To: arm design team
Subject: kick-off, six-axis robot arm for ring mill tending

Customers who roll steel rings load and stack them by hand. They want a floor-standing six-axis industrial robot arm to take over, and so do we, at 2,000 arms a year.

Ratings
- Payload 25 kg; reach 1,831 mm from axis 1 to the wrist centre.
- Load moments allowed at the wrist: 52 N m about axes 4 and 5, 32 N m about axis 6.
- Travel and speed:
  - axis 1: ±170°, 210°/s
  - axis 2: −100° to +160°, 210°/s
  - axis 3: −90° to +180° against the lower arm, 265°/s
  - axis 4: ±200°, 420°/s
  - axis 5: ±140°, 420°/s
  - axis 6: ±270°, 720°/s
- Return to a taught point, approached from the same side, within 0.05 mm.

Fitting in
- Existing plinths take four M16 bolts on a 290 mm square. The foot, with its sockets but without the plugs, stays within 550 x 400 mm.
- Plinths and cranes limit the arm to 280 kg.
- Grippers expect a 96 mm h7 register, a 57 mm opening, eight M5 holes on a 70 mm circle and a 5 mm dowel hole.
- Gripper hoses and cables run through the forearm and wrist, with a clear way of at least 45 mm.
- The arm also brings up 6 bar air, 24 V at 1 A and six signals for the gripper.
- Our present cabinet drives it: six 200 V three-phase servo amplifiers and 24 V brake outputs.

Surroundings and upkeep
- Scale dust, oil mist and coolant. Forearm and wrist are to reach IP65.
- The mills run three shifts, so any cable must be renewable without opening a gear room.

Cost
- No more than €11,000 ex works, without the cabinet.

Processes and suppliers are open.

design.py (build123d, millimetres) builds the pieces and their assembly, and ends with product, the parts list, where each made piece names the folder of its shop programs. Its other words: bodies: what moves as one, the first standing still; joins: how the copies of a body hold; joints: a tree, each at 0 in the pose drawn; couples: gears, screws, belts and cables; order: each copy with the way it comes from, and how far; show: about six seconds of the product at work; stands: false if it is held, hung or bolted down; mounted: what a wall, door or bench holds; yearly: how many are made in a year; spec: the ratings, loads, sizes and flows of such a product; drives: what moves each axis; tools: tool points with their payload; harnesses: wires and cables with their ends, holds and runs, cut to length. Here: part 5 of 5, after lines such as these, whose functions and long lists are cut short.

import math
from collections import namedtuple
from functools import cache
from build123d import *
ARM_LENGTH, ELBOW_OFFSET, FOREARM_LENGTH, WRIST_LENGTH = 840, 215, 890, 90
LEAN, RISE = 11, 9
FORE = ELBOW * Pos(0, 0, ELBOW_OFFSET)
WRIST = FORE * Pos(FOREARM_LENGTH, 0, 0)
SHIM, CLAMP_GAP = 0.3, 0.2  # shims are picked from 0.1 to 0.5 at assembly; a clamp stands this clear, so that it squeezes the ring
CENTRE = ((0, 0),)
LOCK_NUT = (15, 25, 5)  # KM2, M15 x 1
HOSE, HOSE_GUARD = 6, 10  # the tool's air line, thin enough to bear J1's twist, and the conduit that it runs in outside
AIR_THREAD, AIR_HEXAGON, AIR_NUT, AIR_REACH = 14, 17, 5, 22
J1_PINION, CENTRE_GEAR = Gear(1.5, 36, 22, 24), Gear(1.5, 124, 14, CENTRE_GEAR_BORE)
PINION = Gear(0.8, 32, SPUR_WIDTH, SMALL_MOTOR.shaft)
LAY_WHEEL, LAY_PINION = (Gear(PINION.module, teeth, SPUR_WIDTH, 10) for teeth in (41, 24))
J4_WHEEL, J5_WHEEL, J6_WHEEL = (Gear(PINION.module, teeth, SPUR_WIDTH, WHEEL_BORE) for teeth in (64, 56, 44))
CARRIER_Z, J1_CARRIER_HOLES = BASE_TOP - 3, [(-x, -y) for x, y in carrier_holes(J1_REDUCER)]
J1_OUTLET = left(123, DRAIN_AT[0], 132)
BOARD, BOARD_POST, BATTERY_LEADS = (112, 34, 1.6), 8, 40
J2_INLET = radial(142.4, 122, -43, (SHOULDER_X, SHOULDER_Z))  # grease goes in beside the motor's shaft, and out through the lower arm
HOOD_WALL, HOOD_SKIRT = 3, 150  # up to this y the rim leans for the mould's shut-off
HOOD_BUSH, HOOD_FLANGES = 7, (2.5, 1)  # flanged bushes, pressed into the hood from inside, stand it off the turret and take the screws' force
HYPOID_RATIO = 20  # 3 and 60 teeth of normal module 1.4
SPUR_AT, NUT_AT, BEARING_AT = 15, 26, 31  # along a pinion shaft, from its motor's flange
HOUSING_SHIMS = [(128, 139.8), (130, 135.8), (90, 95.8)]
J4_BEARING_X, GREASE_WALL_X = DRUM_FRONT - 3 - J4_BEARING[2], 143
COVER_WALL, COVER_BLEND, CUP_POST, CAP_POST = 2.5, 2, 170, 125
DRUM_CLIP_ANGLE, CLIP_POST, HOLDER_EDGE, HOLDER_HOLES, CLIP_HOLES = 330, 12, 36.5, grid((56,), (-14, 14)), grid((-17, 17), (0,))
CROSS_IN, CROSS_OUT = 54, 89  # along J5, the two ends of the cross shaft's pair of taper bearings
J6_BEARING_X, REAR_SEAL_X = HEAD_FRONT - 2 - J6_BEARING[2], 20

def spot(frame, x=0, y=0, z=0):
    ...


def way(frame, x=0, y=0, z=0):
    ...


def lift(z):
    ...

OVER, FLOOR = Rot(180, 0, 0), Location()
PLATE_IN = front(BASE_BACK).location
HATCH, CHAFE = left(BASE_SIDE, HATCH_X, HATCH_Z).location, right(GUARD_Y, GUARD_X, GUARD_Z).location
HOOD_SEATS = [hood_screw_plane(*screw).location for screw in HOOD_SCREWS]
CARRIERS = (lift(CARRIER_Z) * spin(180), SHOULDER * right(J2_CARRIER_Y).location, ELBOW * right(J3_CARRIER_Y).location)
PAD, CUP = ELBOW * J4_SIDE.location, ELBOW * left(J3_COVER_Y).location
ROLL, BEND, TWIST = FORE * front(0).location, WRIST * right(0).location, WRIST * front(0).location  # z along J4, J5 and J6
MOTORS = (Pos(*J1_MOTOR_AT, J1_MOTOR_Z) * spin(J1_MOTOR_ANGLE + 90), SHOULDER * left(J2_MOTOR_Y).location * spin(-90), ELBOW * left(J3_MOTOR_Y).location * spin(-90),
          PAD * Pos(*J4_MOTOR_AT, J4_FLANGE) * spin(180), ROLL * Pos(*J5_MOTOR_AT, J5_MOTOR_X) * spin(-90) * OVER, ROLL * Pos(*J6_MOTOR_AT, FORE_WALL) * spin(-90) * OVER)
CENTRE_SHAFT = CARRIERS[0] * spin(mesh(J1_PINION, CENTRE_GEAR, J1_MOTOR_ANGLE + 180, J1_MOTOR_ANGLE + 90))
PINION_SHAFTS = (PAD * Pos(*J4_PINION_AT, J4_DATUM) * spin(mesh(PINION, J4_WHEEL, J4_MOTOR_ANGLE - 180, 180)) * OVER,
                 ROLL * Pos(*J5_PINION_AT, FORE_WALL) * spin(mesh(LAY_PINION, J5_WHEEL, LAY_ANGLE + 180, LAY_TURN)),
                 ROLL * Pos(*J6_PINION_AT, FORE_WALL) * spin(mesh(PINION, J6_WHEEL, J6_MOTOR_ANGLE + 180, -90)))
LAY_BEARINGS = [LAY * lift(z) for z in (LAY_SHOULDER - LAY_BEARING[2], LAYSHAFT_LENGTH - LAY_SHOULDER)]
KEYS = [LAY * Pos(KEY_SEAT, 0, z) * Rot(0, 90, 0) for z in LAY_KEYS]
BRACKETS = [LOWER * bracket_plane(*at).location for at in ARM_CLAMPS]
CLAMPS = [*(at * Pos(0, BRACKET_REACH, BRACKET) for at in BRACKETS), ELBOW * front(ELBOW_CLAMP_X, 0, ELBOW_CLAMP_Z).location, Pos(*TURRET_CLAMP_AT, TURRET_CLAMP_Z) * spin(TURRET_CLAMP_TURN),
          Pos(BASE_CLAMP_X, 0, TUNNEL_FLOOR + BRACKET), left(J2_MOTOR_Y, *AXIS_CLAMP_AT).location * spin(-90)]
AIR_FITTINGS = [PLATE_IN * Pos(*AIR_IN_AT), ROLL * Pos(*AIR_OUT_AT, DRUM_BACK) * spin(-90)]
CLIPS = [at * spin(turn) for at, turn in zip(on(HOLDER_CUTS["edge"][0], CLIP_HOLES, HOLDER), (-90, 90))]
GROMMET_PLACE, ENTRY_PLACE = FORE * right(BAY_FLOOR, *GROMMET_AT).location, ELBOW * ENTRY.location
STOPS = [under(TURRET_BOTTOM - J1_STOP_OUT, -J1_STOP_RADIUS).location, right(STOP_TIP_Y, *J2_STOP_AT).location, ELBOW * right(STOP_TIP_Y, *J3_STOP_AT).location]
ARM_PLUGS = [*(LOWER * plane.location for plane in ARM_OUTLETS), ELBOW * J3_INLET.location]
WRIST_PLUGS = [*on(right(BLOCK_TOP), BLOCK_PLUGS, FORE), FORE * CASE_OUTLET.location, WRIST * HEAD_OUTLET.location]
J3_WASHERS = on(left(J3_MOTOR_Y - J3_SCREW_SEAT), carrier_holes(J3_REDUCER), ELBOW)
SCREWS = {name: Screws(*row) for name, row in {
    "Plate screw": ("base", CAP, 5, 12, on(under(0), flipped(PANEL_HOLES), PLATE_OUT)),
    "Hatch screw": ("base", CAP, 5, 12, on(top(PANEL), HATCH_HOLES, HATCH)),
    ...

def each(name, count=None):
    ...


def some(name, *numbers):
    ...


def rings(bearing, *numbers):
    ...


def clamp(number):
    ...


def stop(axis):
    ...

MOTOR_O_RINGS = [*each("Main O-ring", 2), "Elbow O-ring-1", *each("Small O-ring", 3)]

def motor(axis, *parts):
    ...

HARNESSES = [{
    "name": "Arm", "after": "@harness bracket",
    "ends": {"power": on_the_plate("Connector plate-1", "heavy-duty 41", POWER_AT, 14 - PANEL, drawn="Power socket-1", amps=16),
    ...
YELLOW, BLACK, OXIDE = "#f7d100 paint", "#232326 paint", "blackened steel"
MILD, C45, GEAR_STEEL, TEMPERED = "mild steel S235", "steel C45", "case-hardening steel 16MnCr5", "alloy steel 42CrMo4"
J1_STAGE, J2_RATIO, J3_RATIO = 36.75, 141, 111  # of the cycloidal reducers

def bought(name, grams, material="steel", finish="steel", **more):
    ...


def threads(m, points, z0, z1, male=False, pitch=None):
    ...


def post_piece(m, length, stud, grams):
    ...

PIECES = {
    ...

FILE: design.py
    "Mesh shim": bought(f"shim washer DIN988 15 x 21 x {SHIM}", 0.4), "Cross shim": bought(f"shim washer DIN988 25 x 35 x {SHIM}", 1.1), "Lay washer": bought("shim washer DIN988 10 x 16 x 1", 1),
    "J3 washer": bought("hardened small washer ISO7092, 8.4 x 15 x 1.6, 300 HV", 1.5),
    **{f"J{axis} shim": bought(f"bearing shim washer {bore} x {outside} x {SHIM}", grams) for axis, (bore, outside), grams in zip((4, 5, 6), HOUSING_SHIMS, (5.4, 2.8, 2))},
    "Lock nut": bought("bearing lock nut KM2, M15x1", 10, threads=threads(15, CENTRE, 0, LOCK_NUT[2], pitch=1)),
    "Key": bought("parallel key DIN6885 A 3 x 3 x 8, steel C45", 0.5, C45), "Wheel key": bought("parallel key DIN6885 B 5 x 5 x 8, steel C45", 1.6, C45),
    **{f"{name} grease plug": {"bought": f"ISO4026 M{m}x{m}", "finish": OXIDE} for name, m in (("J1", 8), ("J2", 12), ("Arm", 8), ("Small", 6))},
    **{f"{name} hood bush": bought(f"flanged press-in bush (compression limiter) for M5, {HOOD_BUSH} x {HOOD_WALL}, flange 10 x {flange}", grams, "brass C360", "brass")
       for name, flange, grams in zip(("Upper", "Front"), HOOD_FLANGES, (1.6, 0.9))},
    "Dowel": {"bought": "ISO2338 5x12"},
    "Pull dowel": bought("dowel pin with internal thread ISO8735, 6 m6 x 16, M4, hardened", 2.9, finish="ground steel"),
    "End washer": bought("hardened thick steel washer 8.4 x 28 x 5, 45 HRC", 22), "Lay end washer": bought("hardened thick steel washer 4.3 x 15 x 2, 45 HRC", 2.5),
    "Cover sleeve": bought("steel spacer sleeve 6.2 x 8 x 2.5", 0.4, finish="zinc steel"),
    "Board post": post_piece(3, BOARD_POST, 3, 2), "J3 cover post": post_piece(6, CUP_POST, 10, 115), "J4 cover post": post_piece(6, CAP_POST, 8, 84),
    "Cable clamp": bought("cable clamp DIN3015-1, 25 mm", 30, "PP", "black plastic"),
    "Sleeve clamp": bought("cable clamp DIN3015-1, 19 mm", 35, "PP", "black plastic"),
    "Clamp plate": bought("cover plate for a DIN3015-1 clamp, group 3", 32, finish=OXIDE),
    "Cable clip": bought("P-clip DIN3016-1, 7 mm, rubber lined", 3, finish="zinc steel"),
    "Grommet": bought("slit sealing grommet for a 25 mm hole and two 7 mm leads, nbr", 7, "rubber NBR", "black rubber"),
    "Entry grommet": bought("slit sealing grommet for a 40 mm hole, an 11 mm and a 6 mm lead, nbr", 24, "rubber NBR", "black rubber"),
    "Hose clip": bought("P-clip DIN3016-1, 10 mm, rubber lined", 6, finish="black rubber"),
    **{name: bought(f"bulkhead push-in {kind} for {HOSE} mm tube, M{AIR_THREAD}x1, 10 bar", grams, "brass C360", "nickel", threads=threads(AIR_THREAD, CENTRE, 0, -11, True, 1))
       for name, kind, grams in (("Air inlet", "union", 33), ("Air outlet", "elbow", 48))},
    "Bulkhead nut": bought(f"thin nut M{AIR_THREAD}x1 of a bulkhead fitting", 4, "brass C360", "nickel", threads=threads(AIR_THREAD, CENTRE, 0, AIR_NUT, pitch=1)),
    "Earth lock washer": bought("serrated lock washer DIN6798 A 4.3, under the earth lug", 0.14, finish="zinc steel"),
    "Clip post": post_piece(4, CLIP_POST, 5, 3.5),
    "Power socket": bought("heavy-duty bulkhead socket, size 16 B, 40 crimp contacts and PE, 16 A 500 V, to 4 mm2", 330, "aluminium A380", "grey paint"),
    "Signal socket": bought("M23 flange socket, 17 contacts", 45, "brass C360", "nickel"),
    "Tool socket": bought("M12 flange socket, A-coded, 8 contacts, 2 A 30 V", 22, "brass C360", "nickel"),
    "Battery box": bought("panel battery box with lid and four alkaline C cells, 6 V", 360, "ABS", "black plastic"),
}


def carrier_side(axis):
    return [f"J{axis} carrier-1", *each(f"J{axis} cycloid disc", 2), *each(f"J{axis} crank", 3)]


def ring_side(axis):
    return [f"J{axis} pin ring-1", *each(f"J{axis} main bearing", 2)]


def reducer(axis):
    return carrier_side(axis) + ring_side(axis)


HOOD_BUSHES = each("Upper hood bush", 2) + each("Front hood bush", 2)
BODIES = {
    "base": ["Base-1", "Hatch-1", "Connector plate-1", "Power socket-1", "Signal socket-1", "Tool socket-1", "Battery box-1", *each("Board post", 4), "Encoder board-1", "Cable pipe-1", "Pipe liner-1",
             "Main O-ring-3", "Drain O-ring-1", "J1 grease plug-3", "Harness bracket-1", *clamp(5), "Earth lock washer-1", "Air inlet-1", "Bulkhead nut-1", *carrier_side(1)],
    "turret": ["Turret-1", *ring_side(1), *carrier_side(2), *motor(1), *motor(2), "Pipe seal-1", *each("J1 grease plug", 2), "J2 grease plug-1", "Chafe strip-1", "Hood-1", *HOOD_BUSHES,
               "Turret O-ring-1", *each("Main O-ring", 2), "Small O-ring-4", *clamp(4), *clamp(6), *stop(1), *stop(2)],
    "lower arm": ["Lower arm-1", *ring_side(2), *ring_side(3), "J2 O-ring-1", "J3 O-ring-1", *each("Arm grease plug", 2), *each("Cable bracket", 2), *clamp(1), *clamp(2), *each("Hose clip", 2)],
    "elbow": ["Elbow-1", *carrier_side(3), *each("J3 washer", len(J3_WASHERS)), "Arm grease plug-3", *motor(3), *motor(4), "J3 cover-1", *each("J3 cover post", 2), "J4 cover-1", *each("J4 cover post", 2),
              "J4 bearing outer ring-1", "J4 ring-1", "J4 seal-1", "Grease wall-1", "Wall seal-1", "Wall O-ring-1", *each("Clip post", 2), "Lead holder-1", *each("Cable clip", 2),
              "Rear plate-1", "Rear O-ring-1", "Entry grommet-1", "Pipe bush-1", "Pipe O-ring-2", "Tool socket-2",
              "J4 gear housing-1", "J4 motor plate-1", *some("Dowel", 1, 2), *some("Taper bearing outer ring", 1, 2),
              *each("Cover sleeve", 4), "Elbow O-ring-1", *some("Small O-ring", 1, 5), *each("J4 shim", 2), *clamp(3), "Hose clip-3", "Air outlet-1", "Bulkhead nut-2", *stop(3)],
    "forearm": ["Forearm-1", "Tool pipe-1", "Pipe O-ring-1", "J4 liner-1", "J4 shaft-1", "J4 bearing inner ring-1", "J4 crown wheel-1", "Guard tube-1", "Grommet-1", "Side cover-1", "Cover gasket-1", "End gasket-1",
                "Motor block-1", "Lay cap-1", *motor(5), *motor(6), *some("Dowel", 3, 4), *each("Pull dowel", 2), *each("Small grease plug", 3),
                *each("Lay bearing outer ring", 2), *each("Lay seal", 2), "Wrist case-1", "Wrist cover-1", *some("Taper bearing outer ring", 3, 4, 5, 6), *each("Bearing sleeve", 2),
                *each("Needle cup", 2), "J5 ring-1", "J5 seal-1", "J5 bearing outer ring-1", *each("J5 shim", 2), *some("Small O-ring", 2, 3)],
    "head": ["Wrist head-1", "Head O-ring-1", "Small grease plug-4", "J5 hub-1", "J5 bearing inner ring-1", "J5 crown wheel-1", *each("Cross bearing outer ring", 2), *each("J6 shim", 2), "J6 rear seal-1",
             "J6 bearing outer ring-1", "J6 ring-1", "J6 seal-1"],
    "flange": ["Tool flange-1", "Mitre wheel-1", "J6 bearing inner ring-1"],
    "centre gear": ["Centre gear-1", "J1 input gear-1"],
    "J1 rotor": [*motor(1, "rotor"), "J1 pinion-1"],
    **{f"J{axis} rotor": [*motor(axis, "rotor"), f"J{axis} input gear-1"] for axis in (2, 3)},
    **{f"J{axis} rotor": [*motor(axis, "rotor"), f"Pinion-{axis - 3}"] for axis in (4, 5, 6)},
    "J4 pinion shaft": ["J4 hypoid pinion-1", *some("Taper bearing inner ring", 1, 2), "Mesh shim-1", "Lock nut-1", "Wheel key-1", "Spur wheel-1"],

    "J5 pinion shaft": ["J5 hypoid pinion-1", *some("Taper bearing inner ring", 3, 4), "Needle cage-1", "Mesh shim-2", "Lock nut-2", "Wheel key-2", "J5 wheel-1"],
    "J6 pinion shaft": ["J6 hypoid pinion-1", *some("Taper bearing inner ring", 5, 6), "Needle cage-2", "Mesh shim-3", "Lock nut-3", "Wheel key-3", "J6 wheel-1"],
    "layshaft": ["Layshaft-1", "Lay wheel-1", "Lay pinion-1", *each("Key", 2), *each("Lay washer", 2), "Lay end washer-1", *each("Lay bearing inner ring", 2)],
    "cross shaft": ["Mitre shaft-1", "J6 crown wheel-1", *each("Cross bearing inner ring", 2), *each("Cross shim", 2), "Cross spacer-1", "End washer-1"],
}
for screw_name, screw_set in SCREWS.items():
    BODIES[screw_set.body] += each(screw_name)

PRESSED = [
    ("Cable pipe-1", "Base-1"), ("Pipe liner-1", "Cable pipe-1"), ("Pipe seal-1", "Turret-1"),
    ("J1 stop pin-1", "Turret-1"), *zip(each("Stop pin", 2), ["Turret-1", "Elbow-1"]), *(stop(axis)[::-1] for axis in (1, 2, 3)),
    *((bush, "Hood-1") for bush in HOOD_BUSHES), ("Entry grommet-1", "Elbow-1"), ("J4 liner-1", "Guard tube-1"),
    ("J4 seal-1", "J4 ring-1"), ("Guard tube-1", "J4 shaft-1"), ("Wall seal-1", "Grease wall-1"), ("Grommet-1", "Forearm-1"),
    ("Spur wheel-1", "J4 hypoid pinion-1"), ("J5 wheel-1", "J5 hypoid pinion-1"), ("J6 wheel-1", "J6 hypoid pinion-1"),
    *zip(each("Dowel", 4) + each("Pull dowel", 2), ["J4 gear housing-1"] * 2 + ["Forearm-1"] * 4),
    ("Lay bearing inner ring-1", "Layshaft-1"), ("Lay cap-1", "Motor block-1"), *zip(each("Lay seal", 2), ["Lay cap-1", "Forearm-1"]),
    *((ring, f"J{4 + k // 2} hypoid pinion-1") for k, ring in enumerate(each("Taper bearing inner ring", 6))),
    *zip(each("Needle cup", 2) + some("Taper bearing outer ring", 3, 5), each("Bearing sleeve", 2) * 2),
    *((piece, "Mitre shaft-1") for piece in (*each("Cross bearing inner ring", 2), "J6 crown wheel-1")),
    ("J5 seal-1", "J5 ring-1"), ("J6 seal-1", "J6 ring-1"), ("J6 rear seal-1", "Wrist head-1"),
]
# The key drives; retaining compound keeps the gear on, and spares the motor's bearings a press
BONDED = [("J1 pinion-1", "Main motor rotor-1"), *((f"Pinion-{axis - 3}", *motor(axis, "rotor")) for axis in (4, 5, 6)), ("Lay wheel-1", "Layshaft-1")]
BONDED += [*((f"Wheel key-{axis - 3}", f"J{axis} hypoid pinion-1") for axis in (4, 5, 6)), ("End gasket-1", "Forearm-1")]


def hinge(name, carrier, moves, frame, limits=None, stands_at=0):
    joint = {"name": name, "type": "hinge", "on": carrier, "moves": moves, "at": spot(frame), "axis": way(frame, z=1)}
    return joint | ({"range": [limit - stands_at for limit in limits]} if limits else {})


def shaft(name, carrier, frame):
    return hinge(name, carrier, name, frame)


JOINTS = [
    hinge("J1", "base", "turret", lift(CARRIER_Z + 30), (-170, 170)),
    hinge("J2", "turret", "lower arm", CARRIERS[1] * lift(30) * OVER, (-100, 160), -LEAN),
    hinge("J3", "lower arm", "elbow", CARRIERS[2] * lift(30), (-90, 180), RISE - LEAN),
    hinge("J4", "elbow", "forearm", ROLL * lift(J4_BEARING_X + 8), (-200, 200)),
    hinge("J5", "forearm", "head", BEND, (-140, 140)),
    hinge("J6", "head", "flange", TWIST * lift(J6_BEARING_X + 4), (-270, 270)),
    shaft("centre gear", "turret", CENTRE_SHAFT * lift(30)),
    *(shaft(f"J{k + 1} rotor", carrier, MOTORS[k]) for k, carrier in enumerate(("turret", "turret", "elbow", "elbow", "forearm", "forearm"))),
    *(shaft(f"J{k + 4} pinion shaft", carrier, PINION_SHAFTS[k] * lift(BEARING_AT)) for k, carrier in enumerate(("elbow", "forearm", "forearm"))),
    shaft("layshaft", "forearm", LAY_BEARINGS[0]),
    shaft("cross shaft", "head", BEND * lift(CROSS_IN)),
]


def through_unit(follows, drive, ratio, *between):
    return {"follows": follows, "drive": drive, "ratio": ratio, "between": between, "unit": True}


def through_spurs(follows, drive, pinion, wheel, *between):
    return {"follows": follows, "drive": drive, "ratio": -wheel.teeth / pinion.teeth * sense(follows, drive), "between": between}


def sense(*names):
    """1 if two joints' axes point the same way, else -1."""
    a, b = (Vector(joint["axis"]) for joint in JOINTS if joint["name"] in names)
    return round(a.dot(b))


COUPLES = [
    through_unit("centre gear", "J1", -J1_STAGE, "J1 input gear-1", "J1 carrier-1"),
    through_spurs("J1 rotor", "centre gear", J1_PINION, CENTRE_GEAR, "J1 pinion-1", "Centre gear-1"),
    through_unit("J2 rotor", "J2", -J2_RATIO, "J2 input gear-1", "J2 pin ring-1"),
    through_unit("J3 rotor", "J3", J3_RATIO, "J3 input gear-1", "J3 carrier-1"),
    through_unit("J4 pinion shaft", "J4", HYPOID_RATIO, "J4 hypoid pinion-1", "J4 crown wheel-1"),
    through_spurs("J4 rotor", "J4 pinion shaft", PINION, J4_WHEEL, "Pinion-1", "Spur wheel-1"),
    through_unit("J5 pinion shaft", "J5", HYPOID_RATIO, "J5 hypoid pinion-1", "J5 crown wheel-1"),
    through_spurs("layshaft", "J5 pinion shaft", LAY_PINION, J5_WHEEL, "Lay pinion-1", "J5 wheel-1"),
    through_spurs("J5 rotor", "layshaft", PINION, LAY_WHEEL, "Pinion-2", "Lay wheel-1"),
    through_unit("cross shaft", "J6", -1, "Mitre shaft-1", "Mitre wheel-1"),
    through_unit("J6 pinion shaft", "cross shaft", HYPOID_RATIO, "J6 hypoid pinion-1", "J6 crown wheel-1"),  # it also follows J5, by the same ratio
    through_spurs("J6 rotor", "J6 pinion shaft", PINION, J6_WHEEL, "Pinion-3", "J6 wheel-1"),
]

# Motor torque x ratio x efficiency (0.7 to 0.85), held to the reducer's rating: rated, peak, degrees a second
# The mitre pair puts J6's torque on J5 as well, so J5 is rated for both: 52 + 32
RATINGS = {1: (1176, 2940, 210), 2: (1430, 3670, 210), 3: (525, 1320, 265), 4: (57, 170, 420), 5: (85, 210, 420), 6: (39, 105, 720)}
DRIVES = [{"joint": f"J{axis}", "by": motor(axis, "stator", "rotor"), "rated": rated, "peak": peak, "speed": speed, "brake": True} | ({"with": "J5"} if axis == 6 else {})
          for axis, (rated, peak, speed) in RATINGS.items()]


def put(what, frame=None, travel=0):
    """A step: it comes from that far along the frame's z."""
    step = {"put": [what] if isinstance(what, str) else what}
    return step | ({"from": way(frame, z=travel), "travel": abs(travel)} if travel else {})


def drive_in(name):
    s = SCREWS[name]
    return put(each(name), s.places[0], s.length + 2 * s.m + 10)


def group(name, frame, travel, *steps):
    return [{"group": name, "steps": steps}, put(f"@{name}", frame, travel)]


def dressed_motor(axis, *pinion):
    return {"group": f"J{axis} motor", "steps": [put(motor(axis) + motor(axis, "rotor")), *(put(piece, MOTORS[axis - 1], -90) for piece in (MOTOR_O_RINGS[axis - 1], *pinion))]}


def fit_clamp(number, travel):
    return [put(piece, CLAMPS[number - 1], travel) for piece in clamp(number)]


def fit_stop(number):
    return [put(piece, STOPS[number - 1], 70) for piece in stop(number)]


def from_the_side(what, behind):
    """Into the forearm's bay, then forward."""
    return put(what) | {"path": [[-behind * v for v in way(FORE, x=1)], [0, -120, 0]]}


def wrist_pinion(axis):
    k, at = axis - 4, PINION_SHAFTS[axis - 4]
    return group(f"J{axis} pinion", at, -220,
                 put(f"J{axis} hypoid pinion-1"), put(f"Mesh shim-{k + 1}", at, -170), put(rings("Taper bearing", 2 * k + 2), at, -170),
                 *group(f"J{axis} sleeve", at, -170, put(f"Bearing sleeve-{k}"), put([f"Needle cup-{k}", f"Needle cage-{k}"], at, -60)),
                 put(rings("Taper bearing", 2 * k + 1), at, -40), put(f"Lock nut-{k + 1}", at, -30), put(f"Wheel key-{k + 1}", at, -20))


ORDER = [
    # base and turret are bolted together on a turnover stand
    *group("pedestal", None, 0,
           put("Base-1"), put("Cable pipe-1", FLOOR, -280), put("Pipe liner-1", FLOOR, 170), put("J1 grease plug-3", J1_OUTLET.location, 60),
           *group("turret", FLOOR, 150,
                  put("Turret-1"), put("Pipe seal-1", FLOOR, -60),
                  *group("J1 reducer", FLOOR, -60, put([*reducer(1), "J1 input gear-1"]), put("Centre gear-1", FLOOR, 30), drive_in("Centre gear screw"),
                         put("Turret O-ring-1", FLOOR, 40), put(["Main O-ring-3", "Drain O-ring-1"], FLOOR, -10)),
                  drive_in("J1 ring screw"), *fit_stop(1), *fit_stop(2)),
           drive_in("J1 carrier screw")),
    put(each("J1 grease plug", 2), FLOOR, 310), dressed_motor(1, "J1 pinion-1"), put("@J1 motor", FLOOR, 360), drive_in("J1 motor screw"),
    put("Chafe strip-1", CHAFE, 20), drive_in("Strip screw"),
    *group("lower arm", CARRIERS[1], 120,
           put("Lower arm-1"), put(["J2 O-ring-1", "J3 O-ring-1"], CARRIERS[1], -40), put(reducer(2), CARRIERS[1], -40), drive_in("J2 ring screw"), put(reducer(3), CARRIERS[2], -40), drive_in("J3 ring screw"),
           put(some("Small O-ring", 4, 5), CARRIERS[1], -30),
           put(each("Cable bracket", 2), BRACKETS[0], 80), drive_in("Bracket screw")),
    drive_in("J2 carrier screw"), dressed_motor(2, "J2 input gear-1", "J2 draw bolt-1"), put("@J2 motor", MOTORS[1], 260), drive_in("J2 motor screw"),
    *group("elbow", CARRIERS[2], -120, put("Elbow-1"), *fit_stop(3)), put(each("J3 washer", len(J3_WASHERS)), CUP, 80), drive_in("J3 carrier screw"),
    dressed_motor(3, "J3 input gear-1", "J3 draw bolt-1"), put("@J3 motor", MOTORS[2], 240), drive_in("J3 motor screw"),
    # J4
    put("J4 shim-1", ROLL, 70), put(rings("J4 bearing", 1), ROLL, 70), put("J4 shim-2", ROLL, 70), put("J4 ring-1", ROLL, 70), drive_in("J4 ring screw"),
    put("J4 shaft-1", ROLL, 70), put("J4 seal-1", ROLL, 50), put("J4 crown wheel-1", ROLL, -150), put("Forearm-1", ROLL, 30), drive_in("J4 shaft screw"), put("Guard tube-1", ROLL, -180),
    *group("grease wall", ROLL, -80,
           put("Grease wall-1"), put("Wall O-ring-1", ROLL, 20), put("Wall seal-1", ROLL, -20), put(each("Clip post", 2), ROLL, -20)),
    drive_in("Wall screw"), drive_in("J4 grease plug"), put("J4 liner-1", ROLL, -210), put("Pipe O-ring-1", ROLL, 90),
    *group("J4 gearbox", PAD, 140,
           put("J4 gear housing-1"), *group("J4 pinion", PAD, -70, put("J4 hypoid pinion-1"), put("Mesh shim-1", PAD, 60), put(rings("Taper bearing", 2), PAD, 60)),
           put(rings("Taper bearing", 1), PAD, 40), put("Lock nut-1", PAD, 30), put("Wheel key-1", PAD, 20), put("Spur wheel-1", PAD, 30), put(some("Dowel", 1, 2), PAD, 20), put("J4 motor plate-1", PAD, 20)),
    drive_in("J4 housing screw"), put(each("J4 cover post", 2), PAD, 60), dressed_motor(4, "Pinion-1"), put("@J4 motor", PAD, 150), drive_in("J4 motor screw"),
    # the wrist's motors and layshaft
    dressed_motor(6, "Pinion-3"), from_the_side("@J6 motor", 32), from_the_side(each("J6 motor screw"), 140),
    {"group": "J5 drive", "steps": [
        put("Motor block-1"),
        *group("layshaft", ROLL, 50,
               put("Layshaft-1"), put(rings("Lay bearing", 1), ROLL, -30), put("Lay washer-1", ROLL, -30), put("Key-1", KEYS[0], 20), put("Lay wheel-1", ROLL, -30),
               *group("lay cap", ROLL, 210, put("Lay cap-1"), put("Lay seal-1", ROLL, -30))),
        dressed_motor(5, "Pinion-2"), put("@J5 motor", ROLL, -70), drive_in("J5 motor screw"), put(each("Small grease plug", 2), BEND, 20)]},
    from_the_side("@J5 drive", 28), put(each("Pull dowel", 2), BEND, 100), drive_in("Block screw"),
    put("Lay seal-2", ROLL, 40), put(rings("Lay bearing", 2), ROLL, 30), put("Lay washer-2", ROLL, 30), put("Key-2", KEYS[1], 8), put("Lay pinion-1", ROLL, 30),
    put("Lay end washer-1", ROLL, 20), drive_in("Layshaft screw"), put(some("Dowel", 3, 4), ROLL, 20),
    # the wrist case and the head with its hub are each built on a bench
    *group("wrist case", ROLL, 40, put("Wrist case-1"), *wrist_pinion(5), *wrist_pinion(6), drive_in("Sleeve screw"), put(["J5 wheel-1", "J6 wheel-1"], ROLL, -30)),
    drive_in("Outer case screw"), drive_in("Corner case screw"), drive_in("Inner case screw"), put("J5 shim-2", BEND, -60),
    *group("head", BEND, -90,
           put("J5 hub-1"), *group("J5 ring", BEND, -30, put("J5 ring-1"), put("J5 seal-1", BEND, -20)), put("J5 shim-1", BEND, 30), put(rings("J5 bearing", 1), BEND, 30),
           *group("cross shaft", BEND, -70, put("Mitre shaft-1"), put("Cross shim-1", BEND, 60), put(rings("Cross bearing", 1), BEND, 60), put("Cross spacer-1", BEND, 60)),
           put(rings("Cross bearing", 2), BEND, 50), put("Head O-ring-1", BEND, -30), put("Wrist head-1", BEND, -40), drive_in("Hub screw"), drive_in("Head screw"),
           put("J5 crown wheel-1", BEND, 40), drive_in("J5 crown screw")),
    put(some("J5 ring screw", *range(3, 11)), BEND, -130), put(some("J5 ring screw", 1, 2, 11, 12)) | {"path": [[0, 16, 0], [60 * v for v in way(WRIST, x=1)]]},
    put("Cross shim-2", BEND, 60), put("J6 crown wheel-1", BEND, 60), put("End washer-1", BEND, 30), drive_in("Cross shaft screw"),
    put("Wrist cover-1", BEND, 30), drive_in("Wrist cover screw"), drive_in("Wrist grease plug"), put("J6 rear seal-1", TWIST, 70), put("J6 shim-1", TWIST, 70),
    *group("flange", TWIST, 70,
           put("Tool flange-1"), *group("J6 ring", TWIST, -30, put("J6 ring-1"), put("J6 seal-1", TWIST, 20)),
           put("J6 shim-2", TWIST, -20), put(rings("J6 bearing", 1), TWIST, -20), put("Mitre wheel-1", TWIST, -20), drive_in("Flange screw")),
    drive_in("J6 ring screw"),
    # the arm's harness goes in with its bracket, and the other clamps and the entry grommet close round it
    *group("harness bracket", PLATE_IN, -220, put("Harness bracket-1"), *fit_clamp(5, 30), drive_in("Base clamp screw")),
    put(each("Harness bracket screw")) | {"path": [[0, 0, 24], [-60, 0, 0]]},
    *fit_clamp(6, 240), drive_in("Axis clamp screw"), *fit_clamp(4, 280), drive_in("Turret clamp screw"),
    *fit_clamp(1, 80), *fit_clamp(2, 80), drive_in("Arm clamp screw"), put(each("Hose clip", 2), BRACKETS[0], 60), drive_in("Hose clip screw"),
    *fit_clamp(3, 40), put("Hose clip-3", ROLL, 20), drive_in("Elbow clamp screw"), put("Entry grommet-1", ENTRY_PLACE, 60),
    # the wrist's leads go in with their holder, before the tool pipe
    *group("lead holder", ROLL, -60, put("Lead holder-1"), put(each("Cable clip", 2), CLIPS[0], 20), drive_in("Drum clip screw")),
    drive_in("Holder screw"), put("Grommet-1", GROMMET_PLACE, 80), put("Tool pipe-1", ROLL, -530),
    put("J2 grease plug-1", J2_INLET.location, 20), *(put(name, at, 15) for name, at in zip(each("Arm grease plug", 3) + some("Small grease plug", 3, 4), ARM_PLUGS + WRIST_PLUGS[2:])),
    # connector plate and covers, once the harness lies
    *group("connector plate", PLATE_IN, -40,
           put("Connector plate-1"), put(["Power socket-1", "Signal socket-1", "Tool socket-1", "Battery box-1"], PLATE_IN, -30), drive_in("Socket screw"), drive_in("Signal socket screw"),
           put(["Earth lock washer-1", "Air inlet-1"], PLATE_IN, 30), drive_in("Earth screw"), put("Bulkhead nut-1", PLATE_IN, -40),
           put(each("Board post", 4), PLATE_IN, 20), put("Encoder board-1", PLATE_IN, 20), drive_in("Board screw")),
    drive_in("Plate screw"), put("Hatch-1", HATCH, 40), drive_in("Hatch screw"), drive_in("Frame earth screw"),
    put("Cover gasket-1", BEND, 60), put("End gasket-1", BEND, 60), put("Side cover-1", BEND, 60), drive_in("Side cover screw"),
    put("Rear O-ring-1", ROLL, -20),
    *group("rear plate", ROLL, -45, put("Rear plate-1"), put("Air outlet-1", ROLL, 30), put("Bulkhead nut-2", ROLL, -20), put("Tool socket-2", ROLL, -20), drive_in("Tool socket screw")),
    drive_in("Rear plate screw"), *group("pipe bush", ROLL, -30, put("Pipe bush-1"), put("Pipe O-ring-2", ROLL, 20)), drive_in("Bush screw"),
    put(each("J3 cover post", 2), CUP, 30), put("J3 cover-1", CUP, 190), put(some("Cover sleeve", 1, 2), CUP, 20), drive_in("J3 cover screw"),
    put("J4 cover-1", PAD, 190), put(some("Cover sleeve", 3, 4), PAD, 20), drive_in("J4 cover screw"),
    *group("hood", Rot(0, 60, 0), 480, put("Hood-1"), *(put(name, at, -20) for name, at in zip(HOOD_BUSHES, HOOD_SEATS))),
    *(put(name, at, 25) for name, at in zip(each("Hood screw"), HOOD_SEATS)),
]


def pose(seconds, *angles):
    return {"move": {f"J{k + 1}": angle for k, angle in enumerate(angles)}, "seconds": seconds}


product = {
    "name": "Six-axis hollow-wrist handling robot, 25 kg",
    "yearly": 2000,
    "pieces": PIECES,
    "bodies": BODIES,
    # Screws, plugs and lock nuts get threadlocker, and the flat joints of the gear rooms and on the rear plate flange sealant; neither is listed
    "joins": [[a, b, "press"] for a, b in PRESSED] + [[a, b, "glue"] for a, b in BONDED],
    "joints": JOINTS,
    "couples": COUPLES,
    "drives": DRIVES,
    "tools": [{"on": "Tool flange-1", "at": spot(WRIST, WRIST_LENGTH), "payload_kg": 25}],
    "harnesses": HARNESSES,
    "order": ORDER,
    "show": [pose(1.3, -85, 55, -10, 0, -34, -135), pose(0.7, -85, 30, -5, 0, -64, -135), pose(1.2, 0, 35, 10, 90, 70, 0), pose(0.6, 10, 42, 20, 90, 80, 0),
             pose(1.3, 88, 50, -15, 0, -34, 140), pose(1.1, 0, 0, 0, 0, 0, 0)],
    "stands": False,
    "mounted": ["Base-1"],
    "spec": {"grams": 250000, "volts": 200, "watts": 1000,
             "flows": [{"of": "air", "bar": 6, "in": spot(AIR_FITTINGS[0], z=-14), "out": spot(AIR_FITTINGS[1], z=-14), "bore": 4}]},
}
